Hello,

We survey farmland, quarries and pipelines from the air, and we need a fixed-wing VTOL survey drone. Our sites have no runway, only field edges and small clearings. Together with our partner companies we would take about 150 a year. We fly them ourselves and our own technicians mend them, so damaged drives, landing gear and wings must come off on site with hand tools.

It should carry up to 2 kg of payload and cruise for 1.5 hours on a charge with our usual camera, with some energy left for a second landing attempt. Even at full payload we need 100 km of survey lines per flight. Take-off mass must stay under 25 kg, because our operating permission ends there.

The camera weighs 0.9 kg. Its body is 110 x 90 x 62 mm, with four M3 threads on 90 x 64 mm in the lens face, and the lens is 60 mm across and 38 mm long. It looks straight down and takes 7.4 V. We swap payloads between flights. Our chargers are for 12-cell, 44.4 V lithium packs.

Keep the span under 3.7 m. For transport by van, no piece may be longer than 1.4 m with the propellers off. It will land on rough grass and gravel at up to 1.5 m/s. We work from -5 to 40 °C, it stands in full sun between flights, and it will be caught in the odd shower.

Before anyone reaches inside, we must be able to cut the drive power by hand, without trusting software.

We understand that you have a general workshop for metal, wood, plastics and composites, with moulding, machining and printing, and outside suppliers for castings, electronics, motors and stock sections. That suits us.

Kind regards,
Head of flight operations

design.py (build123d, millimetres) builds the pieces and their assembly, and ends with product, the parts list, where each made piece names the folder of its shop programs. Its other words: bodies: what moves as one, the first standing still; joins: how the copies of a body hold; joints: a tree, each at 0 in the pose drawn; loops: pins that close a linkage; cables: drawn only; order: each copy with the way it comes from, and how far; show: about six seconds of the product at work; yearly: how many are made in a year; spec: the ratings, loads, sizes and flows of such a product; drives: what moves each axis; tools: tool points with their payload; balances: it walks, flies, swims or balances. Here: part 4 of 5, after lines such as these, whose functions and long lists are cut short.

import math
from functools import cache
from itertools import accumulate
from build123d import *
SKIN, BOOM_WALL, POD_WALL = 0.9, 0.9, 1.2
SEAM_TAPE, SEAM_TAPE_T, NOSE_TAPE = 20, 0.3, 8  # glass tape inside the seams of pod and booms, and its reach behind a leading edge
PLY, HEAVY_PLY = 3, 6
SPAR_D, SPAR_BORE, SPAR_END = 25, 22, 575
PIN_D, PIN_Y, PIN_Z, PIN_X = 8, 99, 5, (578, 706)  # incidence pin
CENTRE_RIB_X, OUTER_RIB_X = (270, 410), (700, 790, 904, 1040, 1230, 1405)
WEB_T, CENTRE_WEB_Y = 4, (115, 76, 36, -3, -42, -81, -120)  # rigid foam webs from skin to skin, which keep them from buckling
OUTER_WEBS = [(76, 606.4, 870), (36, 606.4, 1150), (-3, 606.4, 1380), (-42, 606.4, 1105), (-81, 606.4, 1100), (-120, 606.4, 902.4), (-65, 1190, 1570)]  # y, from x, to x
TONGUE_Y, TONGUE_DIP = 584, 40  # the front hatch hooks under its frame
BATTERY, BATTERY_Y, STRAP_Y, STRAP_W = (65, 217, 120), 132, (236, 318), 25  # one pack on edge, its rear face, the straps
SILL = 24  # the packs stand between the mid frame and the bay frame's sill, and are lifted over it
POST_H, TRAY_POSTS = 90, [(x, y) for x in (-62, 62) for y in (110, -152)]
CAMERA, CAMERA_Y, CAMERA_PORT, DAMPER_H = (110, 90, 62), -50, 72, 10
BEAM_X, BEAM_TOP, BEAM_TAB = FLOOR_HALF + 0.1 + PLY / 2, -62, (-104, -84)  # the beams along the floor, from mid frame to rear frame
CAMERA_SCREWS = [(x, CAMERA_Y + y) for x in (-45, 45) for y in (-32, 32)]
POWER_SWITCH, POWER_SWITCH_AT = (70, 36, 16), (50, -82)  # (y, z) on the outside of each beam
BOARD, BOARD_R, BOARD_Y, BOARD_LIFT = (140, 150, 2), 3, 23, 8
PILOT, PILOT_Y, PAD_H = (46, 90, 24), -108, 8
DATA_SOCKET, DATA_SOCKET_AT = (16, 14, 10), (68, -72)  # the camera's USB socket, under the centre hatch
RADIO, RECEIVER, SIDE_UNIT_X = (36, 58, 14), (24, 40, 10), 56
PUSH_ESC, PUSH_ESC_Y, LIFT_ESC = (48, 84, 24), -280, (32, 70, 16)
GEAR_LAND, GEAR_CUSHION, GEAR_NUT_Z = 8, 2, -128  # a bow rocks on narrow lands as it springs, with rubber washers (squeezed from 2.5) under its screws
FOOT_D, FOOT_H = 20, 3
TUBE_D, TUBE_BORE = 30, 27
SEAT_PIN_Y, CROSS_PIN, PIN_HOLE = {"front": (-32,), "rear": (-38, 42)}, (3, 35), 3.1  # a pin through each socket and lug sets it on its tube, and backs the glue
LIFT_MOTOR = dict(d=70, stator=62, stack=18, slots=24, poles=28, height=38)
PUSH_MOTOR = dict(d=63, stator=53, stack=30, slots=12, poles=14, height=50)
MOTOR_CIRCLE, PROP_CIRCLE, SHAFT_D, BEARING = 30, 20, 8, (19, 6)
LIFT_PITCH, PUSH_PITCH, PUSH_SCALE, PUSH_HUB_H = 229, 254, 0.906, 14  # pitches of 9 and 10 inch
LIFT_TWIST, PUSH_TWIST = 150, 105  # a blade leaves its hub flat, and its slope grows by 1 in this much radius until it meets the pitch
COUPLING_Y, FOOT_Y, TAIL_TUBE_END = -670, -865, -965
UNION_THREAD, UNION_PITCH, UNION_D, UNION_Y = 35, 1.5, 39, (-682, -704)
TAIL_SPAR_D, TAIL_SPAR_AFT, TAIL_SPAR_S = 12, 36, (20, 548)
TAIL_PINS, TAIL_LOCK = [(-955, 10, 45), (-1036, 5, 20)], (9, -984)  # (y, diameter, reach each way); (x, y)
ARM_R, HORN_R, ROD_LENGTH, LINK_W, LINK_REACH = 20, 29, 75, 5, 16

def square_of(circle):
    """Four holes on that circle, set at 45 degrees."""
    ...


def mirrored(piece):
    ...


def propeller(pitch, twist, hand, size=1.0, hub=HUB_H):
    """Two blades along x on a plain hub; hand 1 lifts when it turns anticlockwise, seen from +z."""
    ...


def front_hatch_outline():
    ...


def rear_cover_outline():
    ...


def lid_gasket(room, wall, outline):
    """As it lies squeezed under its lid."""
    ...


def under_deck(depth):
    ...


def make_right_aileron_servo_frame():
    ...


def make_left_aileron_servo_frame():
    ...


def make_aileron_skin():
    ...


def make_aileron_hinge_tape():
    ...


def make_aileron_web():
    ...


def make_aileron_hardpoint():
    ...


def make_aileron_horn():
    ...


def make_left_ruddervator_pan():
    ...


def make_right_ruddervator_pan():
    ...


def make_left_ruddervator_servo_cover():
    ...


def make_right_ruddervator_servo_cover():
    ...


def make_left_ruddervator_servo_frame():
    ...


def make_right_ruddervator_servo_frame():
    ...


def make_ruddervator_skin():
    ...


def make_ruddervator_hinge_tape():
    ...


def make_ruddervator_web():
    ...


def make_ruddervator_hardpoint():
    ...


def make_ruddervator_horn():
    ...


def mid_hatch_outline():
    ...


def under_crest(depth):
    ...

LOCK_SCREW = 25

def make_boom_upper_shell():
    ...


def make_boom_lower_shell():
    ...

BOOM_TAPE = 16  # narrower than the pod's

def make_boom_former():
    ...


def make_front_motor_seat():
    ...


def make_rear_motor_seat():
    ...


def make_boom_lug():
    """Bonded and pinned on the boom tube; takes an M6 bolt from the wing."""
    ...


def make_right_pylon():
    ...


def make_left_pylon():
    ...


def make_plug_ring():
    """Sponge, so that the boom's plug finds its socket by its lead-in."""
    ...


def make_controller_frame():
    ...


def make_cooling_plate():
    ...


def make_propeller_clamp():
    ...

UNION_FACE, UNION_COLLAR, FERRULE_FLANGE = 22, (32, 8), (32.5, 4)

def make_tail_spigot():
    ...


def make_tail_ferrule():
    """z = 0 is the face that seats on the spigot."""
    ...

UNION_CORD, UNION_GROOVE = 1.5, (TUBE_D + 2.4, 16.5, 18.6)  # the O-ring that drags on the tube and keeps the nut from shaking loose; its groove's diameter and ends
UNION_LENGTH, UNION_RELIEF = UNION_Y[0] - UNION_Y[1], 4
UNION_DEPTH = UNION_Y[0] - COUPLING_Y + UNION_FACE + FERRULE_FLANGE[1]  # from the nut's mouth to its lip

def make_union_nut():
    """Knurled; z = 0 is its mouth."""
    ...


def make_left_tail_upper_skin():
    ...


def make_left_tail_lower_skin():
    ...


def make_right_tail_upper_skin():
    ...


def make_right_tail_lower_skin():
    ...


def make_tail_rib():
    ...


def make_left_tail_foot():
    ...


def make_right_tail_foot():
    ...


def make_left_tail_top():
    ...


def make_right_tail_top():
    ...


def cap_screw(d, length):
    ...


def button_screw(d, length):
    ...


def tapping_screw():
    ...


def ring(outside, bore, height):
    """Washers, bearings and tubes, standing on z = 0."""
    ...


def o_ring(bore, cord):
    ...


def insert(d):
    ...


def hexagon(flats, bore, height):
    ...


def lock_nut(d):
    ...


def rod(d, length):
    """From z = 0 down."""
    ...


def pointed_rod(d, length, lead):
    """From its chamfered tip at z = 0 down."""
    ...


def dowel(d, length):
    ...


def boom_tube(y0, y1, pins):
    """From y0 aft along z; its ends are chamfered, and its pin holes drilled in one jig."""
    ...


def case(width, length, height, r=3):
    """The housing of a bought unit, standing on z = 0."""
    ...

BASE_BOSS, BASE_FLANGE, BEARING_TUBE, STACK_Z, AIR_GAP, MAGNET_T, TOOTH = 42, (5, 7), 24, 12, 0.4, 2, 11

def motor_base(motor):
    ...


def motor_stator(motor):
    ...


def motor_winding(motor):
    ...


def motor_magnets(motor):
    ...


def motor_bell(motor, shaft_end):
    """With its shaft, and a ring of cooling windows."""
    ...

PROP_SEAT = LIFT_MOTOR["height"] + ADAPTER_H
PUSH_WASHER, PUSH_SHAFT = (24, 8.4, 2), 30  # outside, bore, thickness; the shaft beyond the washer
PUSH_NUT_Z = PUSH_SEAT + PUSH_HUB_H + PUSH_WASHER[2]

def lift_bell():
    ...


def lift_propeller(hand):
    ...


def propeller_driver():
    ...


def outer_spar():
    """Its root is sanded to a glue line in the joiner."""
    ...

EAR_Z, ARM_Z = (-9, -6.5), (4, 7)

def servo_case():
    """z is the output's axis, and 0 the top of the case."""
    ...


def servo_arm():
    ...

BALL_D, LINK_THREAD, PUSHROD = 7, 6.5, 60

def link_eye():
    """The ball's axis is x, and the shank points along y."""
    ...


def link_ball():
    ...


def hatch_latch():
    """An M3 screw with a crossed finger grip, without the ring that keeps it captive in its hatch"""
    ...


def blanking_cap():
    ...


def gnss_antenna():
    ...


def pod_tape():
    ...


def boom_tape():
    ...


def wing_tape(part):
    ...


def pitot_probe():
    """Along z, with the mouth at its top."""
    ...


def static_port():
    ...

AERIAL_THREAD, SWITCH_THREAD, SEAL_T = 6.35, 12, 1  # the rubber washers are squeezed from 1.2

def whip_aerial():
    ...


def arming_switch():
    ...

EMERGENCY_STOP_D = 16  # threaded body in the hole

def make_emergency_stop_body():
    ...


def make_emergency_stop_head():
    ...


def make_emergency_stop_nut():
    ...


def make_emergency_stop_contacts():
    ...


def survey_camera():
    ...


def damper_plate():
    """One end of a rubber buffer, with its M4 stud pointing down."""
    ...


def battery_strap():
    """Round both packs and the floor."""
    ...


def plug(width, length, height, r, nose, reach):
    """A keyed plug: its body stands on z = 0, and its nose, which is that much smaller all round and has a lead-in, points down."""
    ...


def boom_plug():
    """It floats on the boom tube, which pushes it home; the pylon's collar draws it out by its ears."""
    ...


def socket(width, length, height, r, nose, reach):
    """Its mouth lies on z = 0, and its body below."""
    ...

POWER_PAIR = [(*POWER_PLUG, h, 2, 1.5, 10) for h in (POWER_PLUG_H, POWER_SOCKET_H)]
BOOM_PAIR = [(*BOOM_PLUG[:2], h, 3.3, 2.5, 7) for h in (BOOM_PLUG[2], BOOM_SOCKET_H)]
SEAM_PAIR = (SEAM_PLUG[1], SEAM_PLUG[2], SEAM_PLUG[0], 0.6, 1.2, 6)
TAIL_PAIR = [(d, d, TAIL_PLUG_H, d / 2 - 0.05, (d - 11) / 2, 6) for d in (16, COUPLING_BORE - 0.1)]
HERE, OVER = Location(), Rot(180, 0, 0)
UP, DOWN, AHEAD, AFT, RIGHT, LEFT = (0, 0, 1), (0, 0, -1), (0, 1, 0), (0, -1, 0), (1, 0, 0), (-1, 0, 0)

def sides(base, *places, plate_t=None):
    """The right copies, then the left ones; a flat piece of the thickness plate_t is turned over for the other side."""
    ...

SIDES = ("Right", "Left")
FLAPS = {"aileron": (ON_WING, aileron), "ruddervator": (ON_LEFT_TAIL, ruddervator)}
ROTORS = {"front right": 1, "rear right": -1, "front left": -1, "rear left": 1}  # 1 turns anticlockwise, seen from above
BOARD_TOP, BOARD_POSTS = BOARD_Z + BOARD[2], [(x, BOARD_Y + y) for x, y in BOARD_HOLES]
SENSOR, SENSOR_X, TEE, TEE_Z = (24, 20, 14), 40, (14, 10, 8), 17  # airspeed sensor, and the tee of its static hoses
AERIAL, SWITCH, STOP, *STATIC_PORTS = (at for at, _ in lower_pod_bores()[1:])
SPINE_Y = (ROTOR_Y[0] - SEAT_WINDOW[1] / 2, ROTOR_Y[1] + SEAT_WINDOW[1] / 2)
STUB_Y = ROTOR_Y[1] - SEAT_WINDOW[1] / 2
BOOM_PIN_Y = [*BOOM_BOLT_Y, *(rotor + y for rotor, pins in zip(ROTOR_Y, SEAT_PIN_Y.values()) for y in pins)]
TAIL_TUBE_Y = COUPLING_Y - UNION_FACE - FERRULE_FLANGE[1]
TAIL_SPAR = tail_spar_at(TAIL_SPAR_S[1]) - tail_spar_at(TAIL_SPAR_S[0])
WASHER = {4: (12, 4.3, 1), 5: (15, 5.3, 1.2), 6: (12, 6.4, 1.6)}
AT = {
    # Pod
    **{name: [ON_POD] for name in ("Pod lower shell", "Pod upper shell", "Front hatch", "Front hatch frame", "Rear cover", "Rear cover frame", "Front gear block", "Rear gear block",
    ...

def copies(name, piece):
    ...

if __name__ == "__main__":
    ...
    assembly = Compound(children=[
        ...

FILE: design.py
        *[at * piece for at, piece in copies("Right aileron servo frame", make_right_aileron_servo_frame())],  # Right aileron servo frame
        *[at * piece for at, piece in copies("Left aileron servo frame", make_left_aileron_servo_frame())],  # Left aileron servo frame
        *[at * piece for at, piece in copies("Aileron skin", make_aileron_skin())],  # Aileron skin
        *[at * piece for at, piece in copies("Aileron hinge tape", make_aileron_hinge_tape())],  # Aileron hinge tape
        *[at * piece for at, piece in copies("Aileron web", make_aileron_web())],  # Aileron web
        *[at * piece for at, piece in copies("Aileron hardpoint", make_aileron_hardpoint())],  # Aileron hardpoint
        *[at * piece for at, piece in copies("Aileron horn", make_aileron_horn())],  # Aileron horn
        *[at * piece for at, piece in copies("Right ruddervator pan", make_right_ruddervator_pan())],  # Right ruddervator pan
        *[at * piece for at, piece in copies("Left ruddervator pan", make_left_ruddervator_pan())],  # Left ruddervator pan
        *[at * piece for at, piece in copies("Right ruddervator servo cover", make_right_ruddervator_servo_cover())],  # Right ruddervator servo cover
        *[at * piece for at, piece in copies("Left ruddervator servo cover", make_left_ruddervator_servo_cover())],  # Left ruddervator servo cover
        *[at * piece for at, piece in copies("Right ruddervator servo frame", make_right_ruddervator_servo_frame())],  # Right ruddervator servo frame
        *[at * piece for at, piece in copies("Left ruddervator servo frame", make_left_ruddervator_servo_frame())],  # Left ruddervator servo frame
        *[at * piece for at, piece in copies("Ruddervator skin", make_ruddervator_skin())],  # Ruddervator skin
        *[at * piece for at, piece in copies("Ruddervator hinge tape", make_ruddervator_hinge_tape())],  # Ruddervator hinge tape

        *[at * piece for at, piece in copies("Ruddervator web", make_ruddervator_web())],  # Ruddervator web
        *[at * piece for at, piece in copies("Ruddervator hardpoint", make_ruddervator_hardpoint())],  # Ruddervator hardpoint
        *[at * piece for at, piece in copies("Ruddervator horn", make_ruddervator_horn())],  # Ruddervator horn
        *[at * piece for at, piece in copies("Boom upper shell", make_boom_upper_shell())],  # Boom upper shell
        *[at * piece for at, piece in copies("Boom lower shell", make_boom_lower_shell())],  # Boom lower shell
        *[at * piece for at, piece in copies("Right pylon", make_right_pylon())],  # Right pylon
        *[at * piece for at, piece in copies("Left pylon", make_left_pylon())],  # Left pylon
        *[at * piece for at, piece in copies("Plug ring", make_plug_ring())],  # Plug ring
        *[at * piece for at, piece in copies("Boom former", make_boom_former())],  # Boom former
        *[at * piece for at, piece in copies("Boom lug", make_boom_lug())],  # Boom lug
        *[at * piece for at, piece in copies("Front motor seat", make_front_motor_seat())],  # Front motor seat
        *[at * piece for at, piece in copies("Rear motor seat", make_rear_motor_seat())],  # Rear motor seat
        *[at * piece for at, piece in copies("Controller frame", make_controller_frame())],  # Controller frame
        *[at * piece for at, piece in copies("Cooling plate", make_cooling_plate())],  # Cooling plate
        *[at * piece for at, piece in copies("Propeller clamp", make_propeller_clamp())],  # Propeller clamp
        *[at * piece for at, piece in copies("Tail spigot", make_tail_spigot())],  # Tail spigot
        *[at * piece for at, piece in copies("Tail ferrule", make_tail_ferrule())],  # Tail ferrule
        *[at * piece for at, piece in copies("Union nut", make_union_nut())],  # Union nut
        *[at * piece for at, piece in copies("Right tail upper skin", make_right_tail_upper_skin())],  # Right tail upper skin
        *[at * piece for at, piece in copies("Left tail upper skin", make_left_tail_upper_skin())],  # Left tail upper skin
        *[at * piece for at, piece in copies("Right tail lower skin", make_right_tail_lower_skin())],  # Right tail lower skin
        *[at * piece for at, piece in copies("Left tail lower skin", make_left_tail_lower_skin())],  # Left tail lower skin
        *[at * piece for at, piece in copies("Right tail foot", make_right_tail_foot())],  # Right tail foot
        *[at * piece for at, piece in copies("Left tail foot", make_left_tail_foot())],  # Left tail foot
        *[at * piece for at, piece in copies("Right tail top", make_right_tail_top())],  # Right tail top
        *[at * piece for at, piece in copies("Left tail top", make_left_tail_top())],  # Left tail top
        *[at * piece for at, piece in copies("Tail rib", make_tail_rib())],  # Tail rib
        *[at * piece for at, piece in copies("Hatch latch", hatch_latch())],  # Hatch latch
        *[at * piece for at, piece in copies("Latch insert", insert(3))],  # Latch insert
        *[at * piece for at, piece in copies("Front hatch gasket", lid_gasket(under_deck, POD_WALL, front_hatch_outline()))],  # Front hatch gasket
        *[at * piece for at, piece in copies("Rear cover gasket", lid_gasket(under_deck, POD_WALL, rear_cover_outline()))],  # Rear cover gasket
        *[at * piece for at, piece in copies("Centre hatch gasket", lid_gasket(under_crest, SKIN, mid_hatch_outline()))],  # Centre hatch gasket
        *[at * piece for at, piece in copies("Right pod seam tape", pod_tape())],  # Right pod seam tape
        *[at * piece for at, piece in copies("Left pod seam tape", mirrored(pod_tape()))],  # Left pod seam tape
        *[at * piece for at, piece in copies("Boom seam tape, right", boom_tape())],  # Boom seam tape, right
        *[at * piece for at, piece in copies("Boom seam tape, left", mirrored(boom_tape()))],  # Boom seam tape, left
        *[at * piece for at, piece in copies("Right centre nose tape", wing_tape("centre"))],  # Right centre nose tape
        *[at * piece for at, piece in copies("Left centre nose tape", mirrored(wing_tape("centre")))],  # Left centre nose tape
        *[at * piece for at, piece in copies("Right wing nose tape", wing_tape("outer"))],  # Right wing nose tape
        *[at * piece for at, piece in copies("Left wing nose tape", mirrored(wing_tape("outer")))],  # Left wing nose tape
        *[at * piece for at, piece in copies("Right tail nose tape", mirrored(wing_tape("tail")))],  # Right tail nose tape
        *[at * piece for at, piece in copies("Left tail nose tape", wing_tape("tail"))],  # Left tail nose tape
        *[at * piece for at, piece in copies("Cover screw, nylon patch", button_screw(3, 8))],  # Cover screw, nylon patch
        *[at * piece for at, piece in copies("Cover insert", insert(3))],  # Cover insert
        *[at * piece for at, piece in copies("Clip screw, nylon patch", button_screw(3, 8))],  # Clip screw, nylon patch
        *[at * piece for at, piece in copies("Clip insert", insert(3))],  # Clip insert
        *[at * piece for at, piece in copies("Gear screw", cap_screw(4, 40))],  # Gear screw
        *[at * piece for at, piece in copies("Gear washer", ring(*WASHER[4]))],  # Gear washer
        *[at * piece for at, piece in copies("Gear cushion", ring(*WASHER[4][:2], GEAR_CUSHION))],  # Gear cushion
        *[at * piece for at, piece in copies("Gear nut", lock_nut(4))],  # Gear nut
        *[at * piece for at, piece in copies("Gear foot", rod(FOOT_D, FOOT_H))],  # Gear foot
        *[at * piece for at, piece in copies("Tray post", hexagon(7, 4, POST_H))],  # Tray post
        *[at * piece for at, piece in copies("Tray screw, thread lock", button_screw(4, 12))],  # Tray screw, thread lock
        *[at * piece for at, piece in copies("Board standoff", hexagon(5.5, 3, BOARD_LIFT))],  # Board standoff
        *[at * piece for at, piece in copies("Board screw, thread lock", button_screw(3, 5))],  # Board screw, thread lock
        *[at * piece for at, piece in copies("Standoff screw, thread lock", button_screw(3, 6))],  # Standoff screw, thread lock
        *[at * piece for at, piece in copies("Autopilot", case(*PILOT))],  # Autopilot
        *[at * piece for at, piece in copies("Damping pad", case(12, 12, PAD_H, 1))],  # Damping pad
        *[at * piece for at, piece in copies("Telemetry radio", case(*RADIO))],  # Telemetry radio
        *[at * piece for at, piece in copies("Receiver", case(*RECEIVER))],  # Receiver
        *[at * piece for at, piece in copies("Survey camera", survey_camera())],  # Survey camera
        *[at * piece for at, piece in copies("Camera screw, thread lock", button_screw(3, 8))],  # Camera screw, thread lock
        *[at * piece for at, piece in copies("Damper plate", damper_plate())],  # Damper plate
        *[at * piece for at, piece in copies("Damper rubber", case(10, 10, DAMPER_H - 2, 4.99))],  # Damper rubber
        *[at * piece for at, piece in copies("Damper nut", lock_nut(4))],  # Damper nut
        *[at * piece for at, piece in copies("Damper insert", insert(4))],  # Damper insert
        *[at * piece for at, piece in copies("Payload insert", insert(4))],  # Payload insert
        *[at * piece for at, piece in copies("Payload screw, nylon patch", cap_screw(4, 16))],  # Payload screw, nylon patch
        *[at * piece for at, piece in copies("Data socket", case(*DATA_SOCKET, 1.5))],  # Data socket
        *[at * piece for at, piece in copies("Battery", case(*BATTERY, 5))],  # Battery
        *[at * piece for at, piece in copies("Battery strap", battery_strap())],  # Battery strap
        *[at * piece for at, piece in copies("Power socket", socket(*POWER_PAIR[1]))],  # Power socket
        *[at * piece for at, piece in copies("Battery plug", plug(*POWER_PAIR[0]))],  # Battery plug
        *[at * piece for at, piece in copies("Power switch", case(*POWER_SWITCH))],  # Power switch
        *[at * piece for at, piece in copies("Stop button body", make_emergency_stop_body())],  # Stop button body
        *[at * piece for at, piece in copies("Stop button head", make_emergency_stop_head())],  # Stop button head
        *[at * piece for at, piece in copies("Stop button contacts", make_emergency_stop_contacts())],  # Stop button contacts
        *[at * piece for at, piece in copies("Stop button washer", ring(20, EMERGENCY_STOP_D + 0.1, SEAL_T))],  # Stop button washer
        *[at * piece for at, piece in copies("Stop button nut", make_emergency_stop_nut())],  # Stop button nut
        *[at * piece for at, piece in copies("GNSS antenna", gnss_antenna())],  # GNSS antenna
        *[at * piece for at, piece in copies("Antenna screw", cap_screw(3, 20))],  # Antenna screw
        *[at * piece for at, piece in copies("Antenna washer", ring(9, 3.2, SEAL_T))],  # Antenna washer
        *[at * piece for at, piece in copies("Antenna nut", lock_nut(3))],  # Antenna nut
        *[at * piece for at, piece in copies("Pitot probe", pitot_probe())],  # Pitot probe
        *[at * piece for at, piece in copies("Airspeed sensor", case(*SENSOR))],  # Airspeed sensor
        *[at * piece for at, piece in copies("Static port", static_port())],  # Static port
        *[at * piece for at, piece in copies("Static tee", case(*TEE, 1.5))],  # Static tee
        *[at * piece for at, piece in copies("Whip aerial", whip_aerial())],  # Whip aerial
        *[at * piece for at, piece in copies("Aerial washer", ring(10, AERIAL_THREAD + 0.1, SEAL_T))],  # Aerial washer
        *[at * piece for at, piece in copies("Aerial nut", hexagon(8, AERIAL_THREAD, 2))],  # Aerial nut
        *[at * piece for at, piece in copies("Arming switch", arming_switch())],  # Arming switch
        *[at * piece for at, piece in copies("Switch washer", ring(16, SWITCH_THREAD + 0.1, SEAL_T))],  # Switch washer
        *[at * piece for at, piece in copies("Switch nut", hexagon(14, SWITCH_THREAD, 3))],  # Switch nut
        *[at * piece for at, piece in copies("Pusher motor base", motor_base(PUSH_MOTOR))],  # Pusher motor base
        *[at * piece for at, piece in copies("Pusher motor stator", motor_stator(PUSH_MOTOR))],  # Pusher motor stator
        *[at * piece for at, piece in copies("Pusher motor winding", motor_winding(PUSH_MOTOR))],  # Pusher motor winding
        *[at * piece for at, piece in copies("Pusher motor magnets", motor_magnets(PUSH_MOTOR))],  # Pusher motor magnets
        *[at * piece for at, piece in copies("Pusher motor bell", motor_bell(PUSH_MOTOR, PUSH_NUT_Z + PUSH_SHAFT))],  # Pusher motor bell
        *[at * piece for at, piece in copies("Pusher motor bearing", ring(BEARING[0], SHAFT_D, BEARING[1]))],  # Pusher motor bearing
        *[at * piece for at, piece in copies("Pusher motor circlip", ring(11.5, SHAFT_D - 0.04, 0.8))],  # Pusher motor circlip
        *[at * piece for at, piece in copies("Lift motor base", motor_base(LIFT_MOTOR))],  # Lift motor base
        *[at * piece for at, piece in copies("Lift motor stator", motor_stator(LIFT_MOTOR))],  # Lift motor stator
        *[at * piece for at, piece in copies("Lift motor winding", motor_winding(LIFT_MOTOR))],  # Lift motor winding
        *[at * piece for at, piece in copies("Lift motor magnets", motor_magnets(LIFT_MOTOR))],  # Lift motor magnets
        *[at * piece for at, piece in copies("Lift motor bell", lift_bell())],  # Lift motor bell
        *[at * piece for at, piece in copies("Lift motor bearing", ring(BEARING[0], SHAFT_D, BEARING[1]))],  # Lift motor bearing
        *[at * piece for at, piece in copies("Lift motor circlip", ring(11.5, SHAFT_D - 0.04, 0.8))],  # Lift motor circlip
        *[at * piece for at, piece in copies("Propeller driver", propeller_driver())],  # Propeller driver
        *[at * piece for at, piece in copies("Pusher propeller", propeller(PUSH_PITCH, PUSH_TWIST, -1, PUSH_SCALE, PUSH_HUB_H))],  # Pusher propeller
        *[at * piece for at, piece in copies("Pusher washer", ring(*PUSH_WASHER))],  # Pusher washer
        *[at * piece for at, piece in copies("Pusher nut", lock_nut(8))],  # Pusher nut
        *[at * piece for at, piece in copies("Pusher motor screw, thread lock", cap_screw(4, 8))],  # Pusher motor screw, thread lock
        *[at * piece for at, piece in copies("Cross bolt, thread lock", cap_screw(4, 16))],  # Cross bolt, thread lock
        *[at * piece for at, piece in copies("Pusher speed controller", case(*PUSH_ESC))],  # Pusher speed controller
        *[at * piece for at, piece in copies("Centre spar", ring(SPAR_D, SPAR_BORE, 2 * SPAR_END))],  # Centre spar
        *[at * piece for at, piece in copies("Wing bolt, nylon patch", button_screw(5, 40))],  # Wing bolt, nylon patch
        *[at * piece for at, piece in copies("Wing washer", ring(*WASHER[5]))],  # Wing washer
        *[at * piece for at, piece in copies("Wing insert", insert(5))],  # Wing insert
        *[at * piece for at, piece in copies("Nose bolt, nylon patch", cap_screw(5, 16))],  # Nose bolt, nylon patch
        *[at * piece for at, piece in copies("Boom washer", ring(*WASHER[6]))],  # Boom washer
        *[at * piece for at, piece in copies("Boom bolt, nylon patch", cap_screw(6, 35))],  # Boom bolt, nylon patch
        *[at * piece for at, piece in copies("Boom socket", socket(*BOOM_PAIR[1]))],  # Boom socket
        *[at * piece for at, piece in copies("Boom plug", boom_plug())],  # Boom plug
        *[at * piece for at, piece in copies("Seam socket", socket(*SEAM_PAIR))],  # Seam socket
        *[at * piece for at, piece in copies("Seam plug", plug(*SEAM_PAIR))],  # Seam plug
        *[at * piece for at, piece in copies("Outer spar", outer_spar())],  # Outer spar
        *[at * piece for at, piece in copies("Incidence pin", pointed_rod(PIN_D, PIN_X[1] - PIN_X[0] - 2, 1.5))],  # Incidence pin
        *[at * piece for at, piece in copies("Wing lock screw, nylon patch", cap_screw(4, LOCK_SCREW))],  # Wing lock screw, nylon patch
        *[at * piece for at, piece in copies("Servo case", servo_case())],  # Servo case
        *[at * piece for at, piece in copies("Servo arm", servo_arm())],  # Servo arm
        *[at * piece for at, piece in copies("Servo screw", tapping_screw())],  # Servo screw
        *[at * piece for at, piece in copies("Servo cover screw, nylon patch", button_screw(3, 8))],  # Servo cover screw, nylon patch
        *[at * piece for at, piece in copies("Servo cover insert", insert(3))],  # Servo cover insert
        *[at * piece for at, piece in copies("Horn insert", insert(3))],  # Horn insert
        *[at * piece for at, piece in copies("Link eye", link_eye())],  # Link eye
        *[at * piece for at, piece in copies("Link ball", link_ball())],  # Link ball
        *[at * piece for at, piece in copies("Link lock nut", hexagon(5.5, 3, 2.4))],  # Link lock nut
        *[at * piece for at, piece in copies("Link screw, thread lock", button_screw(3, 10))],  # Link screw, thread lock
        *[at * piece for at, piece in copies("Pushrod", rod(3, PUSHROD))],  # Pushrod
        *[at * piece for at, piece in copies("Boom tube", boom_tube(*SPINE_Y, BOOM_PIN_Y))],  # Boom tube
        *[at * piece for at, piece in copies("Boom stub", boom_tube(STUB_Y, COUPLING_Y, BOOM_PIN_Y))],  # Boom stub
        *[at * piece for at, piece in copies("Boom pin", dowel(*CROSS_PIN))],  # Boom pin
        *[at * piece for at, piece in copies("Blanking cap", blanking_cap())],  # Blanking cap
        *[at * piece for at, piece in copies("Lift speed controller", case(*LIFT_ESC))],  # Lift speed controller
        *[at * piece for at, piece in copies("Cooling plate screw, nylon patch", button_screw(3, 6))],  # Cooling plate screw, nylon patch
        *[at * piece for at, piece in copies("Cooling plate insert", insert(3))],  # Cooling plate insert
        *[at * piece for at, piece in copies("Lift motor screw, thread lock", cap_screw(4, 10))],  # Lift motor screw, thread lock
        *[at * piece for at, piece in copies("Lift propeller CCW", lift_propeller(1))],  # Lift propeller CCW
        *[at * piece for at, piece in copies("Lift propeller CW", lift_propeller(-1))],  # Lift propeller CW
        *[at * piece for at, piece in copies("Propeller screw, thread lock", cap_screw(3, 20))],  # Propeller screw, thread lock
        *[at * piece for at, piece in copies("Tail socket", socket(*TAIL_PAIR[1]))],  # Tail socket
        *[at * piece for at, piece in copies("Tail plug", plug(*TAIL_PAIR[0]))],  # Tail plug
        *[at * piece for at, piece in copies("Union O-ring", o_ring(TUBE_D, UNION_CORD))],  # Union O-ring
        *[at * piece for at, piece in copies("Tail tube", ring(TUBE_D, TUBE_BORE, TAIL_TUBE_Y - TAIL_TUBE_END))],  # Tail tube
        *[at * piece for at, piece in copies("Tail spar", ring(TAIL_SPAR_D, 10, TAIL_SPAR.length))],  # Tail spar
        *[at * piece for at, piece in copies("Tail joiner pin", rod(TAIL_PINS[0][1], 2 * TAIL_PINS[0][2]))],  # Tail joiner pin
        *[at * piece for at, piece in copies("Tail incidence pin", rod(TAIL_PINS[1][1], 2 * TAIL_PINS[1][2]))],  # Tail incidence pin
        *[at * piece for at, piece in copies("Tail lock screw, nylon patch", cap_screw(4, 10))],  # Tail lock screw, nylon patch
        *[at * piece for at, piece in copies("Tail lock insert", insert(4))],  # Tail lock insert
    ])

# ---------------------------------------------------------------- the product's lists
def some(name, k=0, of=1):
    """The names of a piece's copies, or of the k-th of so many equal shares of them."""
    count = len(AT[name]) // of
    return [f"{name}-{k * count + i + 1}" for i in range(count)]


def one(name, k=0):
    return some(name)[k]


PLACE = {copy: at for name, places in AT.items() for copy, at in zip(some(name), places)}


def point(at, *xyz):
    return [round(v, 3) for v in (at * Pos(*xyz) if xyz else at).position]


def heading(at, way):
    return [round(v, 5) for v in (at * Pos(way)).position - at.position]


def made(material, finish, *names, **more):
    return {name: {"folder": name.lower().replace(" ", "_"), "material": material, "finish": finish, **more} for name in names}


def standard(size, *names, **more):
    return {name: {"bought": size, **more} for name in names}


def bought(what, material, finish, grams, *threads, **more):
    return {"bought": what, "material": material, "finish": finish, "grams": grams, **({"threads": list(threads)} if threads else {}), **more}


def thread(male, d, z0, z1, x=0, y=0, pitch=None):
    return {"male": male, "d": d, "pitch": pitch or {3: 0.5, 4: 0.7, 8: 1.25}[d], "from": [x, y, z0], "to": [x, y, z1]}


def carbon(what, grams):
    return bought(f"carbon fibre {what}", "carbon fibre", "black", grams)


def glass_tape(width, length, *names):
    """Its grams are with the glue that soaks it."""
    return {name: bought(f"woven glass tape {width} wide, {length} long", "fabric", "white fabric", round(1.5 * SEAM_TAPE_T * width * length / 1000, 1), flexible=True) for name in names}


def motor_pieces(name, what, grams, *bell_threads, base_finish="black anodised"):
    base, stator, winding, magnets, bell = grams
    holes = [thread(False, 4, 0, BASE_FLANGE[1], x, y) for x, y in square_of(MOTOR_CIRCLE)]
    return {f"{name} base": bought(what, "aluminium", base_finish, base, *holes), f"{name} stator": bought(what, "electrical steel", "steel", stator),
            f"{name} winding": bought(what, "copper", "copper", winding), f"{name} magnets": bought(what, "neodymium", "nickel", magnets),
            f"{name} bell": bought(what, "steel", "black anodised", bell, *bell_threads), f"{name} bearing": bought(what, "bearing steel", "steel", 7),
            f"{name} circlip": bought(what, "spring steel", "blackened steel", 0.3)}


def pairs(*names):
    return [f"{side} {name}" for name in names for side in SIDES]


def for_flaps(*parts):
    return [f"{name.title()} {part}" for name in FLAPS for part in parts]


GREY, BLACK, BRIGHT = "#aab1b9 paint", "black plastic", "stainless steel"
LIFT_UNIT = "brushless outrunner motor 6218, 170 KV, 12S, 2500 W, 24N28P, on two 698ZZ ball bearings"
PUSH_UNIT = "brushless outrunner motor 5330, 220 KV, 12S, 2500 W, 12N14P, on two 698ZZ ball bearings"
SERVO_UNIT = "digital wing servo 36 x 15 x 30, 7.4 V, 1.5 N m, steel gears 300:1, potentiometer"
DAMPER_UNIT, LINK_UNIT = "vibration damper 10 x 10 with two M4 studs", "ball link M3"
STOP_UNIT = "emergency stop button 16 mm, 30 mm head, twist release, 2 NC"
AERIAL_UNIT, SWITCH_UNIT = "whip aerial 900 MHz with SMA bulkhead socket", "sealed push button switch 12 mm, momentary, 2 A, with nut"
CENTRE_WEBS, WING_WEBS = ([f"{name} web {k + 1}" for k in range(len(webs))] for name, webs in (("Centre", CENTRE_WEB_Y), ("Wing", OUTER_WEBS)))
PIECES = {
    **made("ASA", GREY, "Pod lower shell", "Pod upper shell", "Front hatch", "Centre wing upper skin", "Centre wing lower skin", "Boom upper shell", "Boom lower shell",
           *pairs("wing upper skin", "wing lower skin", "tail upper skin", "tail lower skin", "aileron pan", "ruddervator pan"), *for_flaps("skin")),
    **made("PA12", GREY, "Rear cover", "Centre hatch", "Hatch clip", "Payload hatch", "Hump", *pairs("saddle", "root fairing", "wing tip", "pylon", "tail foot", "tail top", "aileron servo cover", "ruddervator servo cover"),
           *for_flaps("horn")),
    **made("PA12", "dark grey plastic", "Front hatch frame", "Rear cover frame", "Centre hatch frame", "Hatch tongue", "Front gear block", "Rear gear block", "Controller frame",
           "Firewall ring", "Nut block", "Nose beam", *pairs("root block", "boom block", "aileron servo frame", "ruddervator servo frame")),
    **made("plywood", "plywood", "Nose former", "Bay frame", "Front frame", "Mid frame", "Rear frame", "Firewall", "Floor", "Avionics tray", "Camera plate", "Rear tray", "Bay beam",
           "Inner centre rib", "Outer centre rib", "Panel root rib", "Boom former", "Tail rib", *(f"Wing rib {k + 1}" for k in range(len(OUTER_RIB_X))),
           *for_flaps("web", "hardpoint")),
    **made("foam", "beige foam", *CENTRE_WEBS, *WING_WEBS), **made("foam", "black foam", "Plug ring"),
    **made("fabric", "#c9b458 fabric", *for_flaps("hinge tape"), flexible=True),
    **made("aluminium 6061-T6", "black anodised", "Cross mount", "Nut plate", "Cooling plate", "Propeller clamp", "Boom lug", "Bolt sleeve", "Tail ferrule"),
    **made("aluminium 6061-T6", "black anodised", "Union nut", threads=[thread(False, UNION_THREAD, 0, UNION_DEPTH - UNION_RELIEF, pitch=UNION_PITCH)]),
    **made("aluminium 6061-T6", "aluminium", "Tail spigot", threads=[thread(True, UNION_THREAD, UNION_FACE, UNION_COLLAR[1] + 1.5, pitch=UNION_PITCH)]),
    **made("aluminium 6063-T6", "black anodised", "Front motor seat", "Rear motor seat"),
    **made("aluminium 7075-T6", "aluminium", "Wing joiner"), **made("aluminium 7075-T6", "black anodised", "Gear bow"),
    **made("FR4", "green", "Power board"),
    **standard("INSERT M3x4", "Latch insert", "Cover insert", "Clip insert", "Servo cover insert", "Horn insert", "Cooling plate insert"),
    **standard("INSERT M4x6", "Damper insert", "Payload insert", "Tail lock insert"), **standard("INSERT M5x8", "Wing insert"),
    **standard("ISO7380 M3x5", "Board screw, thread lock"), **standard("ISO7380 M3x6", "Standoff screw, thread lock", "Cooling plate screw, nylon patch"),
    **standard("ISO7380 M3x8", "Cover screw, nylon patch", "Clip screw, nylon patch", "Camera screw, thread lock", "Servo cover screw, nylon patch", finish=BRIGHT), **standard("ISO7380 M3x10", "Link screw, thread lock"),
    **standard("ISO7380 M4x12", "Tray screw, thread lock"), **standard("ISO4762 M4x40", "Gear screw"), **standard("ISO7380 M5x40", "Wing bolt, nylon patch", finish=BRIGHT),
    **standard("ISO4762 M3x20", "Antenna screw", "Propeller screw, thread lock"), **standard("ISO4762 M4x8", "Pusher motor screw, thread lock"),
    **standard(f"ISO4762 M4x{LOCK_SCREW}", "Wing lock screw, nylon patch"),
    **standard("ISO4762 M4x10", "Lift motor screw, thread lock", "Tail lock screw, nylon patch"), **standard("ISO4762 M4x16", "Cross bolt, thread lock", "Payload screw, nylon patch"),
    **standard("ISO4762 M5x16", "Nose bolt, nylon patch"), **standard("ISO4762 M6x35", "Boom bolt, nylon patch"),
    **standard("ISO4032 M3", "Link lock nut"), **standard("ISO10511 M3", "Antenna nut"), **standard("ISO10511 M4", "Damper nut", "Gear nut"), **standard("ISO7040 M8", "Pusher nut"),
    **standard("ISO7089 M6", "Boom washer"), **standard("ISO2338 3x35", "Boom pin"),
    **standard("TAPPING 2.9x9.5", "Servo screw"), **standard("ROD M3x60", "Pushrod"), **standard("FOOT 20x3", "Gear foot"), **standard("ORING 30x1.5", "Union O-ring"),
    "Wing washer": bought("large washer ISO7093 M5, 15 x 1.2", "stainless steel 304", BRIGHT, 1.5),
    "Pusher washer": bought("large washer ISO7093 M8, 24 x 2", "stainless steel 304", BRIGHT, 6.2),
    "Gear washer": bought("large washer ISO7093 M4, 12 x 1", "stainless steel 304", BRIGHT, 0.8),
    "Gear cushion": bought("rubber washer 4.3 x 12 x 2.5", "rubber EPDM", "black rubber", 0.3),
    "Stop button washer": bought("rubber washer 16 x 20 x 1.2", "rubber EPDM", "yellow rubber", 0.2),
    **{f"{lid} gasket": bought(f"self-adhesive sponge strip 3 x 1.5, EPDM, {length} long", "foam", "black foam", round(0.7 * length / 1000, 1), flexible=True)
       for lid, length in (("Front hatch", 1010), ("Rear cover", 620), ("Centre hatch", 740))},
    **glass_tape(SEAM_TAPE, 1060, *pairs("pod seam tape")), **glass_tape(BOOM_TAPE, 1150, "Boom seam tape, right", "Boom seam tape, left"),
    **glass_tape(20, 405, *pairs("centre nose tape")), **glass_tape(20, 975, *pairs("wing nose tape")), **glass_tape(16, 495, *pairs("tail nose tape")),
    "Antenna washer": bought("rubber washer 3.2 x 9 x 1.2", "rubber EPDM", "black rubber", 0.1),
    "Aerial washer": bought("rubber washer 6.4 x 10 x 1.2", "rubber EPDM", "black rubber", 0.1),
    "Switch washer": bought("rubber washer 12 x 16 x 1.2", "rubber EPDM", "black rubber", 0.1),
    "Tray post": bought("aluminium spacer 90 long, tapped M4", "aluminium", "aluminium", 8, thread(False, 4, 0, 12), thread(False, 4, POST_H, POST_H - 12)),
    "Board standoff": bought("brass spacer 8 long, tapped M3", "brass", "brass", 1.4, thread(False, 3, 0, 4), thread(False, 3, 8, 4)),
    "Hatch latch": bought("captive thumb screw M3 x 7, crossed grip", "stainless steel 304", "#8d939b paint", 2.5, thread(True, 3, 0, -7)),
    "Blanking cap": bought("hole plug 12 mm, flat head 15.5", "PA6", "#aab1b9 plastic", 0.3),
    "Damper plate": bought(DAMPER_UNIT, "zinc steel", "zinc steel", 1.5, thread(True, 4, 0, -10)),
    "Damper rubber": bought(DAMPER_UNIT, "rubber", "black rubber", 0.7),
    "Damping pad": bought("self-adhesive damping pad 12 x 12 x 8", "foam", "blue foam", 0.3),
    "Battery strap": bought("rubberised hook-and-loop battery strap 25 x 600", "webbing", "black fabric", 12, flexible=True),
    "Centre spar": carbon("tube 25 x 22, 1150 long", 191), "Outer spar": carbon("tube 16 x 13, 795 long", 82), "Incidence pin": carbon("rod 8, 126 long, chamfered", 10),
    "Boom tube": carbon("tube 30 x 27, 904 long, cross-drilled", 188), "Boom stub": carbon("tube 30 x 27, 199.5 long, cross-drilled", 41), "Tail tube": carbon("tube 30 x 27, 269 long", 56),
    "Tail spar": carbon("tube 12 x 10, 528 long", 28), "Tail joiner pin": carbon("rod 10, 90 long", 11), "Tail incidence pin": carbon("rod 5, 40 long", 1.2),
    "Lift propeller CCW": carbon("propeller 21 x 9, anticlockwise", 48), "Lift propeller CW": carbon("propeller 21 x 9, clockwise", 48), "Pusher propeller": carbon("propeller 19 x 10", 62),
    **motor_pieces("Lift motor", LIFT_UNIT, (44, 132, 84, 48, 92), *(thread(False, 3, PROP_SEAT, PROP_SEAT - 11, x, y) for x, y in square_of(PROP_CIRCLE))),
    **motor_pieces("Pusher motor", PUSH_UNIT, (48, 230, 125, 70, 145), thread(True, 8, PUSH_NUT_Z + PUSH_SHAFT, PUSH_NUT_Z - 6), base_finish="aluminium"),
    "Propeller driver": bought(PUSH_UNIT, "aluminium", "aluminium", 18),
    "Lift speed controller": bought("brushless speed controller 80 A, 6-14S, with active brake", "aluminium", BLACK, 75),
    "Pusher speed controller": bought("brushless speed controller 100 A, 6-14S, with active brake and heat sink", "aluminium", "black anodised", 140),
    "Servo case": bought(SERVO_UNIT, "aluminium", "black anodised", 36), "Servo arm": bought(SERVO_UNIT, "aluminium", "aluminium", 4, thread(False, 3, ARM_Z[1], ARM_Z[0], y=ARM_R)),
    "Link eye": bought(LINK_UNIT, "PA6-GF30", BLACK, 0.4, {"male": False, "d": 3, "pitch": 0.5, "from": [0, LINK_REACH, 0], "to": [0, LINK_THREAD, 0]}),
    "Link ball": bought(LINK_UNIT, "brass", "nickel", 1),
    "Battery": bought("lithium battery pack 12S 44.4 V 18 Ah, 799 Wh, 150 A, with protection board and thermistor", "lithium cells", "blue plastic", 3500),
    "Power socket": bought("anti-spark panel socket, 2 poles, 150 A", "PA6", "yellow plastic", 18),
    "Battery plug": bought("anti-spark plug, 2 poles, 150 A", "PA6", "yellow plastic", 18),
    "Power switch": bought("solid-state power switch 60 V 200 A, normally off, with soft start and current sensor", "aluminium", "black anodised", 70),
    "Stop button body": bought(STOP_UNIT, "PA6", BLACK, 5, thread(True, EMERGENCY_STOP_D, -9.5, -0.5, pitch=1)), "Stop button head": bought(STOP_UNIT, "PA6", "red plastic", 6),
    "Stop button nut": bought(STOP_UNIT, "PA6", "grey plastic", 1.5, thread(False, EMERGENCY_STOP_D, -5.9, -2, pitch=1)), "Stop button contacts": bought(STOP_UNIT, "PA6", "grey plastic", 5),
    "Data socket": bought("USB-C socket on an extension lead, 5 V", "ABS", BLACK, 8),
    "Boom socket": bought("blind-mate socket, 4 poles of 60 A and 5 signals, side entry", "PA6", BLACK, 24),
    "Boom plug": bought("blind-mate plug, 4 poles of 60 A and 5 signals, side entry", "PA6", BLACK, 18),
    "Seam socket": bought("panel socket, 3 poles, 5 A", "PA6", BLACK, 2), "Seam plug": bought("cable plug, 3 poles, 5 A", "PA6", BLACK, 2),
    "Tail socket": bought("round socket insert 20, 3 poles, 5 A", "PA6", BLACK, 6), "Tail plug": bought("round cable plug 16, 3 poles, 5 A", "PA6", BLACK, 5),
    "Autopilot": bought("autopilot with inertial sensors and barometer, 5 V 3 W", "aluminium", "orange plastic", 80),
    "Telemetry radio": bought("telemetry radio 900 MHz, 5 V 5 W", "aluminium", BLACK, 30), "Receiver": bought("radio control receiver 2.4 GHz, 5 V 0.5 W", "ABS", BLACK, 12),
    "GNSS antenna": bought("GNSS receiver with antenna and compass, 5 V 1 W", "ABS", BLACK, 50),
    "Airspeed sensor": bought("differential pressure sensor module, 5 V 0.1 W", "ABS", BLACK, 8), "Pitot probe": bought("pitot probe 5 x 85", "aluminium", "#7d838a paint", 4),
    "Static port": bought("flush static port, head 10, barb 2.5", "aluminium", "aluminium", 0.4), "Static tee": bought("hose tee 2.5, block type", "acetal", "white plastic", 1.2),
    "Whip aerial": bought(AERIAL_UNIT, "TPU", BLACK, 14, thread(True, AERIAL_THREAD, 0, -9, pitch=0.7)),
    "Aerial nut": bought("SMA nut 1/4-36", "brass", "brass", 0.5, thread(False, AERIAL_THREAD, 0, 2, pitch=0.7)),
    "Arming switch": bought(SWITCH_UNIT, "stainless steel 304", BRIGHT, 6, thread(True, SWITCH_THREAD, 0, -12, pitch=0.75)),
    "Switch nut": bought("panel nut M12 x 0.75", "brass", "nickel", 1.1, thread(False, SWITCH_THREAD, 0, 3, pitch=0.75)),
    "Survey camera": bought("full-frame mapping camera with 35 mm lens, 7.4 V 6 W", "aluminium", BLACK, 900, *(thread(False, 3, 0, 8, x, y - CAMERA_Y) for x, y in CAMERA_SCREWS)),
}

BODIES, JOINTS, LOOPS, DRIVES, JOINS = {"airframe": [one("Pod lower shell")]}, [], [], [], []


# "glue" is a toughened, elastic methacrylate; under radio, receiver, airspeed sensor, controllers, power switches, gaskets, pads and feet it is adhesive tape
# "press" on an insert: it is melted in, and holds by its knurl; on a plug: its sprung contacts grip, and it is pulled by hand
def join(how, copies, *others):
    """Each of the copies to each of the others."""
    JOINS.extend([copy, other, how] for copy in copies for other in others)


def put(copies, way, travel):
    return {"put": copies, "from": list(way), "travel": travel}


def fit(copies, travel=40):
    """Screws, nuts and inserts come along their own axes."""
    ways = {}
    for copy in copies:
        ways.setdefault(tuple(heading(PLACE[copy], UP)), []).append(copy)
    return [put(group, way, travel) for way, group in ways.items()]


def module(name, steps, way, travel):
    return [{"group": name, "steps": steps}, put([f"@{name}"], way, travel)]


def first(*copies):
    return {"put": list(copies)}


def ones(*names):
    return [one(name) for name in names]


def motor_copies(name, k, of):
    """The fixed parts, and those that turn."""
    return [[copy for part in parts for copy in some(f"{name} {part}", k, of)] for parts in (("base", "stator", "winding", "bearing"), ("bell", "magnets", "circlip"))]


def add_rotor(name, motor, turning, rpm, rated, peak):
    (_, stator, *_), (bell, *rest) = motor
    BODIES[name] = [bell, *rest, *turning]
    JOINTS.append({"name": name, "type": "hinge", "on": "airframe", "moves": name, "at": point(PLACE[bell], 0, 0, STACK_Z), "axis": heading(PLACE[bell], UP)})
    DRIVES.append({"joint": name, "by": [stator, bell], "rated": rated, "peak": peak, "speed": 6 * rpm})


def flap_steps(k, lower_skin, upper_skin, nose_strip):
    """Enters a control surface in the lists; gives the steps that close its panel, hinge it and fit its servo."""
    side, (kind, (base, flap)) = SIDES[k % 2], list(FLAPS.items())[k // 2]
    name, link, mine = f"{side.lower()} {kind}", sides(base, flap.link)[k % 2], lambda piece: some(piece, k, 4)
    pan, cover, frame = ones(*(f"{side} {kind} {part}" for part in ("pan", "servo cover", "servo frame")))
    top, tape, web, horn, hardpoint = (one(f"{kind.title()} {part}", k % 2) for part in ("skin", "hinge tape", "web", "horn", "hardpoint"))
    (servo,), (arm,), (pushrod,), (horn_insert,) = map(mine, ("Servo case", "Servo arm", "Pushrod", "Horn insert"))
    eyes, balls, screws, nuts = map(mine, ("Link eye", "Link ball", "Link screw, thread lock", "Link lock nut"))
    BODIES.update({name: [top, pan, hardpoint, horn, horn_insert, balls[0], screws[0]], f"{name} servo": [arm, balls[1], screws[1]], f"{name} rod": [pushrod, *eyes, *nuts]})
    axis, (up, down) = heading(link, RIGHT), flap.travel
    JOINTS.extend([{"name": name, "type": "hinge", "on": "airframe", "moves": name, "at": point(link), "axis": axis, "range": [-up, down], "flexes": tape},
                   {"name": f"{name} servo", "type": "hinge", "on": "airframe", "moves": f"{name} servo", "at": point(link, flap.output), "axis": axis,
                    "range": [round(flap.servo_angle(angle), 1) for angle in (-up, down)]},
                   # The rod has a ball at each end, and swings in one plane as on two pins
                   {"name": f"{name} rod", "type": "hinge", "on": f"{name} servo", "moves": f"{name} rod", "at": point(PLACE[balls[1]]), "axis": axis}])
    LOOPS.append({"between": [f"{name} rod", name], "at": point(PLACE[balls[0]]), "axis": axis})
    DRIVES.append({"joint": f"{name} servo", "by": [servo, arm], "rated": 0.5, "peak": 1.5, "speed": 430})
    join("glue", [lower_skin], upper_skin, frame, web)
    join("glue", [upper_skin], web, tape)
    join("glue", [nose_strip], lower_skin, upper_skin)
    join("glue", [top], tape, pan, hardpoint)
    join("glue", [horn, hardpoint], pan)
    join("press", [horn_insert], horn)
    join("press", mine("Servo cover insert"), frame)
    above, below = (heading(sides(base, HERE)[k % 2], way) for way in (UP, DOWN))
    over_flap, under_flap, along_rod = heading(PLACE[pan], UP), heading(PLACE[pan], DOWN), heading(PLACE[pushrod], UP)
    beside, behind = heading(PLACE[screws[0]], UP), heading(sides(base, HERE)[k % 2], (flap.trail[0] - flap.line[0]).normalized())
    rod_end = lambda n, way: [put([nuts[n]], way, 20), put([eyes[n], balls[n]], way, 20)]
    return [put([web], above, 40),
            *module(f"{name} lower skin", [first(frame), *fit(mine("Servo cover insert")), put([lower_skin], below, 40)], below, 60), put([nose_strip], above, 40),
            *module(f"{name} upper skin", [first(upper_skin), put([tape], below, 40)], above, 60),
            *module(name, [first(pan), put([hardpoint], over_flap, 20), put([top], over_flap, 20), *module(f"{name} horn", [first(horn), *fit([horn_insert])], under_flap, 30)], behind, 80),
            *module(f"{name} servo", [first(cover), put([servo, arm], heading(PLACE[cover], UP), 40), *fit(mine("Servo screw"), 12)], heading(PLACE[cover], DOWN), 40),
            *fit(mine("Servo cover screw, nylon patch")),
            *module(f"{name} rod", [first(pushrod), *rod_end(1, along_rod), *rod_end(0, [-v for v in along_rod])], beside, 20), *fit(screws, 20)]

def pod_steps():
    lower, upper, floor, tray, rear_tray, firewall, collar = ones("Pod lower shell", "Pod upper shell", "Floor", "Avionics tray", "Rear tray", "Firewall", "Firewall ring")
    nose, bay, front, mid, rear = frames = ones("Nose former", "Bay frame", "Front frame", "Mid frame", "Rear frame")
    blocks, saddles, tapes, beams = ones("Front gear block", "Rear gear block"), ones(*pairs("saddle", "root fairing")), ones(*pairs("pod seam tape")), some("Bay beam")
    join("glue", [lower], upper, *frames, collar, *tapes, *blocks, *beams, *some("Static port"))
    join("glue", [upper], *frames, collar, *tapes, *saddles, *ones("Front hatch frame", "Rear cover frame"))
    join("glue", [floor], bay, front, mid, rear, *beams, *some("Nut block"))
    join("glue", beams, mid, rear)
    join("glue", [rear_tray], rear, firewall, one("Pusher speed controller"))
    join("glue", [nose], *ones("Pitot probe", "Airspeed sensor", "Static tee"))
    join("glue", some("Power socket"), bay)
    join("glue", [collar, one("Nut plate")], firewall)
    join("glue", some("Damping pad"), tray, one("Autopilot"))
    join("glue", ones("Telemetry radio", "Receiver", "Data socket"), tray)
    join("glue", some("Hatch tongue"), one("Front hatch"))
    join("press", some("Latch insert")[:2], one("Front hatch frame"))
    join("press", some("Cover insert"), one("Rear cover frame"))
    for k, (frame, lid_name) in enumerate(((front, "Front hatch"), (rear, "Rear cover"))):
        join("glue", [frame, *some("Gear nut", k, 2)], blocks[k])
        join("glue", some("Gear foot", k, 2), one("Gear bow", k))
        join("glue", [one("Power switch", k)], beams[k])
        join("glue", some(f"{lid_name} gasket"), one(f"{lid_name} frame"))
        join("press", [one("Wing insert", k)], saddles[k])
    JOINS.extend([nut, holder, "press"] for nut, holder in zip(some("Payload insert"), some("Nut block")))
    fixed, turning = motor_copies("Pusher motor", 0, 1)
    add_rotor("pusher", (fixed, turning), ones("Propeller driver", "Pusher propeller", "Pusher washer", "Pusher nut"), 8000, 1.6, 3)
    keel = [first(floor), put([mid], AFT, 320), put([front], AHEAD, 200), put([bay], AHEAD, 30), put(beams, AFT, 20), put([rear], AFT, 20), put([rear_tray], AFT, 30),
            *module("firewall", [first(firewall), put([collar], AHEAD, 30), put(some("Nut plate"), AHEAD, 40)], AFT, 50), put(some("Power socket"), AHEAD, 25),
            *fit(some("Power switch"), 60), put([*some("Tray post"), *some("Nut block")], UP, 30), *fit(some("Payload insert")), *fit(some("Tray screw, thread lock", 0, 2)),
            put(tapes[:1], RIGHT, 30), put(tapes[1:], LEFT, 30)]
    drive = [first(*fixed, *turning, one("Propeller driver")), put(some("Cross mount"), AHEAD, 20), *fit(some("Pusher motor screw, thread lock"))]
    avionics = [first(tray), put(some("Board standoff"), UP, 20), *fit(some("Standoff screw, thread lock")), put(some("Power board"), UP, 20), *fit(some("Board screw, thread lock")),
                put([*some("Damping pad"), *ones("Telemetry radio", "Receiver", "Data socket")], UP, 30), put(some("Autopilot"), UP, 30)]
    deck = [first(upper), *module("front hatch frame", [first(one("Front hatch frame")), *fit(some("Latch insert")[:2])], DOWN, 90),
            *module("rear cover frame", [first(one("Rear cover frame")), *fit(some("Cover insert"))], DOWN, 90), put(ones("Front hatch gasket", "Rear cover gasket"), UP, 40),
            put(some("GNSS antenna"), UP, 30), *fit(some("Antenna screw")), *fit(some("Antenna washer")), *fit(some("Antenna nut"))]
    return [first(lower), put(blocks, UP, 160), *fit(some("Gear nut")), *module("keel", keel, UP, 240),
            put([nose], UP, 80), put(some("Pitot probe"), AFT, 90), put(ones("Airspeed sensor", "Static tee"), AFT, 30),
            *(step for name in ("Static port", "Whip aerial", "Aerial washer", "Aerial nut", "Arming switch", "Switch washer", "Switch nut") for step in fit(some(name), 22)),
            *fit(ones("Stop button body", "Stop button head")), *(put(some(f"Stop button {part}"), heading(STOP, DOWN), 20) for part in ("washer", "nut", "contacts")),
            put(some("Gear bow"), DOWN, 30), *(step for name in ("Gear cushion", "Gear washer", "Gear screw") for step in fit(some(name), 45)), put(some("Gear foot"), DOWN, 20),
            *module("pusher drive", drive, AFT, 30), *fit(some("Cross bolt, thread lock")), put(some("Pusher speed controller"), UP, 90),
            *module("avionics", avionics, UP, 120), *fit(some("Tray screw, thread lock", 1, 2)),
            *module("deck", deck, UP, 100), put(saddles[:2], UP, 80), put(saddles[2:], UP, 80), *fit(some("Wing insert", 0, 2))]


def payload_steps():
    join("press", some("Damper insert"), one("Payload hatch"))
    dampers = [put([plate_a, rubber, plate_b], UP, 30) for plate_a, rubber, plate_b in zip(some("Damper plate", 0, 2), some("Damper rubber"), some("Damper plate", 1, 2))]
    camera = [first(one("Camera plate")), put(some("Survey camera"), UP, 60), *fit(some("Camera screw, thread lock"))]
    return [first(one("Payload hatch")), *fit(some("Damper insert")), *dampers, *module("camera", camera, UP, 60), *fit(some("Damper nut"))]


def centre_wing_steps():
    upper, lower, hatch_frame, beam = ones("Centre wing upper skin", "Centre wing lower skin", "Centre hatch frame", "Nose beam")
    webs, tapes = [copy for name in CENTRE_WEBS for copy in some(name)], ones(*pairs("centre nose tape"))
    join("glue", [upper], lower, hatch_frame, one("Hump"))
    join("glue", [beam, *webs, *tapes], upper, lower)
    join("glue", some("Centre spar"), one("Right root block"))  # they slide in the other blocks and in the ribs
    join("glue", some("Centre hatch gasket"), hatch_frame)
    join("press", [*some("Latch insert")[2:], *some("Clip insert")], hatch_frame)
    join("press", some("Wing insert", 1, 2), beam)
    steps = [first(one("Right root block")), put(some("Centre spar"), RIGHT, 760), put([beam], LEFT, 50)]
    for k, (side, out) in enumerate(zip(SIDES, (RIGHT, LEFT))):
        root, end = ones(f"{side} root block", f"{side} boom block")
        ribs = [one(name, k) for name in ("Inner centre rib", "Outer centre rib")]
        join("glue", [root, *ribs, end], upper, lower)
        join("glue", ribs, *webs[k::2])
        join("glue", [beam], root)
        join("glue", [*some("Bolt sleeve", k, 2), one("Boom socket", k), one("Seam socket", k)], end)
        steps += [*([put([root], out, 490)] if k else []), put(ribs, out, 320), put([end], out, 50), put([one("Seam socket", k)], out, 20)]
    return [*steps, put(webs, UP, 60), *fit(some("Wing insert", 1, 2)), put([*some("Bolt sleeve"), *some("Boom socket")], DOWN, 50), put([lower], DOWN, 50), put(tapes, UP, 40),
            *module("centre upper skin", [first(hatch_frame), *fit([*some("Latch insert")[2:], *some("Clip insert")]), put([upper], UP, 50)], UP, 60), put(ones("Hump", "Centre hatch gasket"), UP, 30)]


def outer_wing_steps(k):
    out, inward = (RIGHT, LEFT)[k], (LEFT, RIGHT)[k]
    upper, lower, tip, tape = ones(*(f"{SIDES[k]} wing {part}" for part in ("upper skin", "lower skin", "tip", "nose tape")))
    joiner, spar, pin, root = (one(name, k) for name in ("Wing joiner", "Outer spar", "Incidence pin", "Panel root rib"))
    ribs, webs = [one(f"Wing rib {n + 1}", k) for n in range(len(OUTER_RIB_X))], [one(name, k) for name in WING_WEBS]
    join("glue", [root, *ribs, *webs, tip], upper, lower)
    join("glue", [joiner], spar)
    join("glue", [joiner, pin], root, ribs[0])  # the other ribs slide on joiner and spar
    for web, (_, x0, x1) in zip(webs, OUTER_WEBS):
        join("glue", [web], *(copy for copy, x in zip(ribs, OUTER_RIB_X) if x0 < x < x1))
    return [first(joiner), put([root, *ribs[:2]], inward, 360), put([spar], out, 200), put(ribs[2:], out, 530), put([pin], inward, 140), put(webs, UP, 60),
            *flap_steps(k, lower, upper, tape), put([tip], out, 30)]


def boom_steps(k):
    tube, stub, upper, lower, front, rear, spigot_copy = (one(name, k) for name in ("Boom tube", "Boom stub", "Boom upper shell", "Boom lower shell", "Front motor seat", "Rear motor seat", "Tail spigot"))
    pylon, (formers, lugs, frames, caps, pins) = one(f"{SIDES[k]} pylon"), (some(name, k, 2) for name in ("Boom former", "Boom lug", "Controller frame", "Blanking cap", "Boom pin"))
    tapes, sponge = [one(f"Boom seam tape, {side.lower()}", k) for side in SIDES], one("Plug ring", k)
    join("glue", [tube], formers[-1], *lugs, front, rear)  # the other formers slide on the tube, so that the shells are free to grow in the sun
    join("glue", [stub], rear, spigot_copy)
    for pin, holder, inner in zip(pins, [*lugs, front, rear, rear], [tube, tube, tube, stub, tube]):
        join("glue", [pin], holder, inner)
    join("glue", [upper], lower, pylon, *formers, *tapes)
    join("glue", [lower], *formers, *frames, *tapes)
    join("glue", [one("Tail socket", k)], spigot_copy)
    join("glue", [sponge], pylon, one("Boom plug", k))
    join("press", [one("Boom plug", k)], one("Boom socket", k))
    join("snap", caps, upper)
    steps = [first(tube), put([*lugs, *formers], AHEAD, 800), put([front], AHEAD, 40), put([rear], AFT, 70), put([stub], AFT, 60), *fit(pins), put([spigot_copy], AFT, 40),
             put([one("Tail socket", k)], AFT, 40), put(tapes[:1], RIGHT, 30), put(tapes[1:], LEFT, 30), put([lower], DOWN, 70), put([upper], UP, 60), put(caps, UP, 40),
             *module(f"{SIDES[k].lower()} pylon", [first(pylon), put([one("Boom plug", k)], DOWN, 40), put([sponge], UP, 30)], UP, 40), put(frames, DOWN, 20), *fit(some("Cooling plate insert", k, 2))]
    for n in (2 * k, 2 * k + 1):
        motor, plate_copy, controller = motor_copies("Lift motor", n, 4), one("Cooling plate", n), one("Lift speed controller", n)
        name, hand = list(ROTORS.items())[n]
        add_rotor(f"{name} rotor", motor, [one("Lift propeller CCW" if hand > 0 else "Lift propeller CW", k), one("Propeller clamp", n), *some("Propeller screw, thread lock", n, 4)], 6500, 1.9, 3.2)
        join("glue", [controller], plate_copy)
        join("press", some("Cooling plate insert", n, 4), frames[n % 2])
        steps += [put([*motor[0], *motor[1]], UP, 30), *fit(some("Lift motor screw, thread lock", n, 4), 80), *module(f"{name} controller", [first(plate_copy), put([controller], UP, 20)], DOWN, 40)]
    return [*steps, *fit(some("Cooling plate screw, nylon patch", k, 2))]


def tail_steps(k):
    upper, lower, foot, top, tape = ones(*(f"{SIDES[k]} tail {part}" for part in ("upper skin", "lower skin", "foot", "top", "nose tape")))
    spar, tube, ferrule, nut = (one(name, k) for name in ("Tail spar", "Tail tube", "Tail ferrule", "Union nut"))
    join("glue", [foot, top, *some("Tail rib", k, 2)], upper, lower)
    join("glue", [spar], top)  # it slides in the ribs and the foot
    join("glue", [tube], foot, ferrule)
    rising, falling = (heading(PLACE[spar], way) for way in (UP, DOWN))
    return [first(spar), put(some("Tail rib", k, 2), rising, 400), put([foot], falling, 50), put([top], rising, 40), *flap_steps(2 + k, lower, upper, tape),
            put([tube], AHEAD, 120), *module(f"{SIDES[k].lower()} union nut", [first(nut), put([one("Union O-ring", k)], AFT, 20)], AHEAD, 200), put([ferrule], AHEAD, 60)]


TAIL_PIN_COPIES = ones("Tail joiner pin", "Tail incidence pin")
join("glue", TAIL_PIN_COPIES, one("Left tail top"))
join("press", some("Tail lock insert"), one("Left tail top"))
join("tie", some("Battery strap"), one("Floor"), *some("Battery"))  # drawn through a buckle, and closed by hook and loop
# The plugs of outer wings and tail hang on slack leads: each is mated by hand, and its lead is stowed as the panel or tail goes on.
JOINS.extend([*pair, "press"] for plugs, sockets in (("Battery plug", "Power socket"), ("Seam plug", "Seam socket"), ("Tail plug", "Tail socket")) for pair in zip(some(plugs), some(sockets)))
HATCH_WAY = [0, -math.cos(math.radians(TONGUE_DIP)), math.sin(math.radians(TONGUE_DIP))]
ORDER = [
    *pod_steps(),
    *module("centre wing", centre_wing_steps(), UP, 80), *fit(some("Wing washer", 0, 2)), *fit(some("Wing bolt, nylon patch"), 50),
    *({"put": pair, "path": [[0, 130, 0], [0, 0, 80]]} for pair in (some("Wing washer", 1, 2), some("Nose bolt, nylon patch"))),
    *module("right boom", boom_steps(0), DOWN, 110), *module("left boom", boom_steps(1), DOWN, 110), *fit(some("Boom washer")), *fit(some("Boom bolt, nylon patch"), 70),
    *fit([*some("Seam plug"), *some("Tail plug")]),
    *module("right wing", outer_wing_steps(0), RIGHT, 170), *module("left wing", outer_wing_steps(1), LEFT, 170), *fit(some("Wing lock screw, nylon patch")),
    *module("tail", [*tail_steps(1), put(TAIL_PIN_COPIES, RIGHT, 60), *fit(some("Tail lock insert")),
                     *module("right tail", tail_steps(0), RIGHT, 60), *fit(some("Tail lock screw, nylon patch"))], AFT, 40),
    *({"put": [pack], "path": [[0, 0, SILL + 1], [0, 130, 0], [0, 0, 220]]} for pack in some("Battery")),
    {"put": some("Battery strap"), "in_place": "tied"},
    *({"put": [copy], "path": [[0, 25, 0], [-30 * s, 0, 0], [0, 0, 140]]} for copy, s in zip(some("Battery plug"), (1, -1))),
    *module("payload", payload_steps(), DOWN, 130), *fit(some("Payload screw, nylon patch")),
    {"group": "front hatch", "steps": [first(one("Front hatch")), put(some("Hatch tongue"), DOWN, 20)]},
    {**put(["@front hatch"], HATCH_WAY, 90), "turn": {"at": point(PLACE[one("Hatch tongue")], 0, 18, -2), "axis": list(RIGHT), "angle": -3}},
    put(ones("Centre hatch", "Rear cover"), UP, 40), put(some("Hatch clip"), UP, 20), *(step for name in ("Hatch latch", "Cover screw, nylon patch", "Clip screw, nylon patch") for step in fit(some(name))),
    put([*some("Lift propeller CCW"), *some("Lift propeller CW")], UP, 40), put(some("Propeller clamp"), UP, 20), *fit(some("Propeller screw, thread lock")),
    *(put(some(name), AFT, 50) for name in ("Pusher propeller", "Pusher washer", "Pusher nut")),
]


def lead(d, colour, base, *corners):
    """A cable that runs straight from corner to corner, and round each on 3.5 diameters or what the legs leave."""
    corners = [(base * Pos(corner)).position for corner in corners]
    legs = [b - a for a, b in zip(corners, corners[1:])]
    bends = [0, *(3.5 * d * math.tan(math.radians(a.get_angle(b)) / 2) for a, b in zip(legs, legs[1:])), 0]
    room = [min(1, 0.99 * leg.length / (bends[k] + bends[k + 1] + 1e-6)) for k, leg in enumerate(legs)]
    bends = [bend * min(room[max(k - 1, 0):k + 1]) for k, bend in enumerate(bends)]
    stops = [(p, leg.normalized()) for k, leg in enumerate(legs) for p in (corners[k] + leg.normalized() * bends[k], corners[k + 1] - leg.normalized() * bends[k + 1])]
    stops = [stop for k, stop in enumerate(stops) if k % 2 == 0 or k == len(stops) - 1 or (stop[0] - stops[k - 1][0]).length > 1]
    return {"d": d, "finish": f"{colour} rubber", "through": [["airframe", [round(v, 2) for v in p], [round(v, 4) for v in way]] for p, way in stops]}


def ribbon(colours, base, across, *corners):
    """Thin cores side by side, which start out spread along across and keep their places round each corner."""
    corners, shifts = [Vector(corner) for corner in corners], [Vector(across) * CORE_WIRE]
    ways = [(b - a).normalized() for a, b in zip(corners, corners[1:])]
    for a, b in zip(ways, [*ways[1:], ways[-1]]):
        shifts.append(shifts[-1] - a * (shifts[-1].dot(a + b) / a.dot(a + b)))
    return [lead(CORE_WIRE, colour, base, *(p + shift * (k - (len(colours) - 1) / 2) for p, shift in zip(corners, shifts))) for k, colour in enumerate(colours)]


def both_sides(cables):
    other = lambda v: [-v[0], v[1], v[2]]
    return [*cables, *({**cable, "through": [[body, other(p), other(way)] for body, p, way in cable["through"]]} for cable in cables)]


POLES = ((1, "red"), (-1, "black"))
MOTOR_WIRE, PHASE_WIRE, BATTERY_WIRE, CONTROL_WIRE, CORE_WIRE = 4.5, 3.4, 6, 2.2, 1.3  # 12, 14, 8, 18 and 22 AWG; the grey leads and that of the antenna have several cores in one jacket
TWO_CORES, THREE_CORES, FOUR_CORES = ("black", "white"), ("black", "red", "white"), ("black", "red", "white", "yellow")


SWITCH_X, SWITCH_TOP = BEAM_X + (PLY + POWER_SWITCH[2]) / 2, POWER_SWITCH_AT[1] + POWER_SWITCH[1] / 2
SWITCH_FRONT, SWITCH_REAR = (POWER_SWITCH_AT[0] + s * POWER_SWITCH[0] / 2 for s in (1, -1))


def on_board(x, y, rise=0):
    return x, BOARD_Y + y, BOARD_TOP + rise
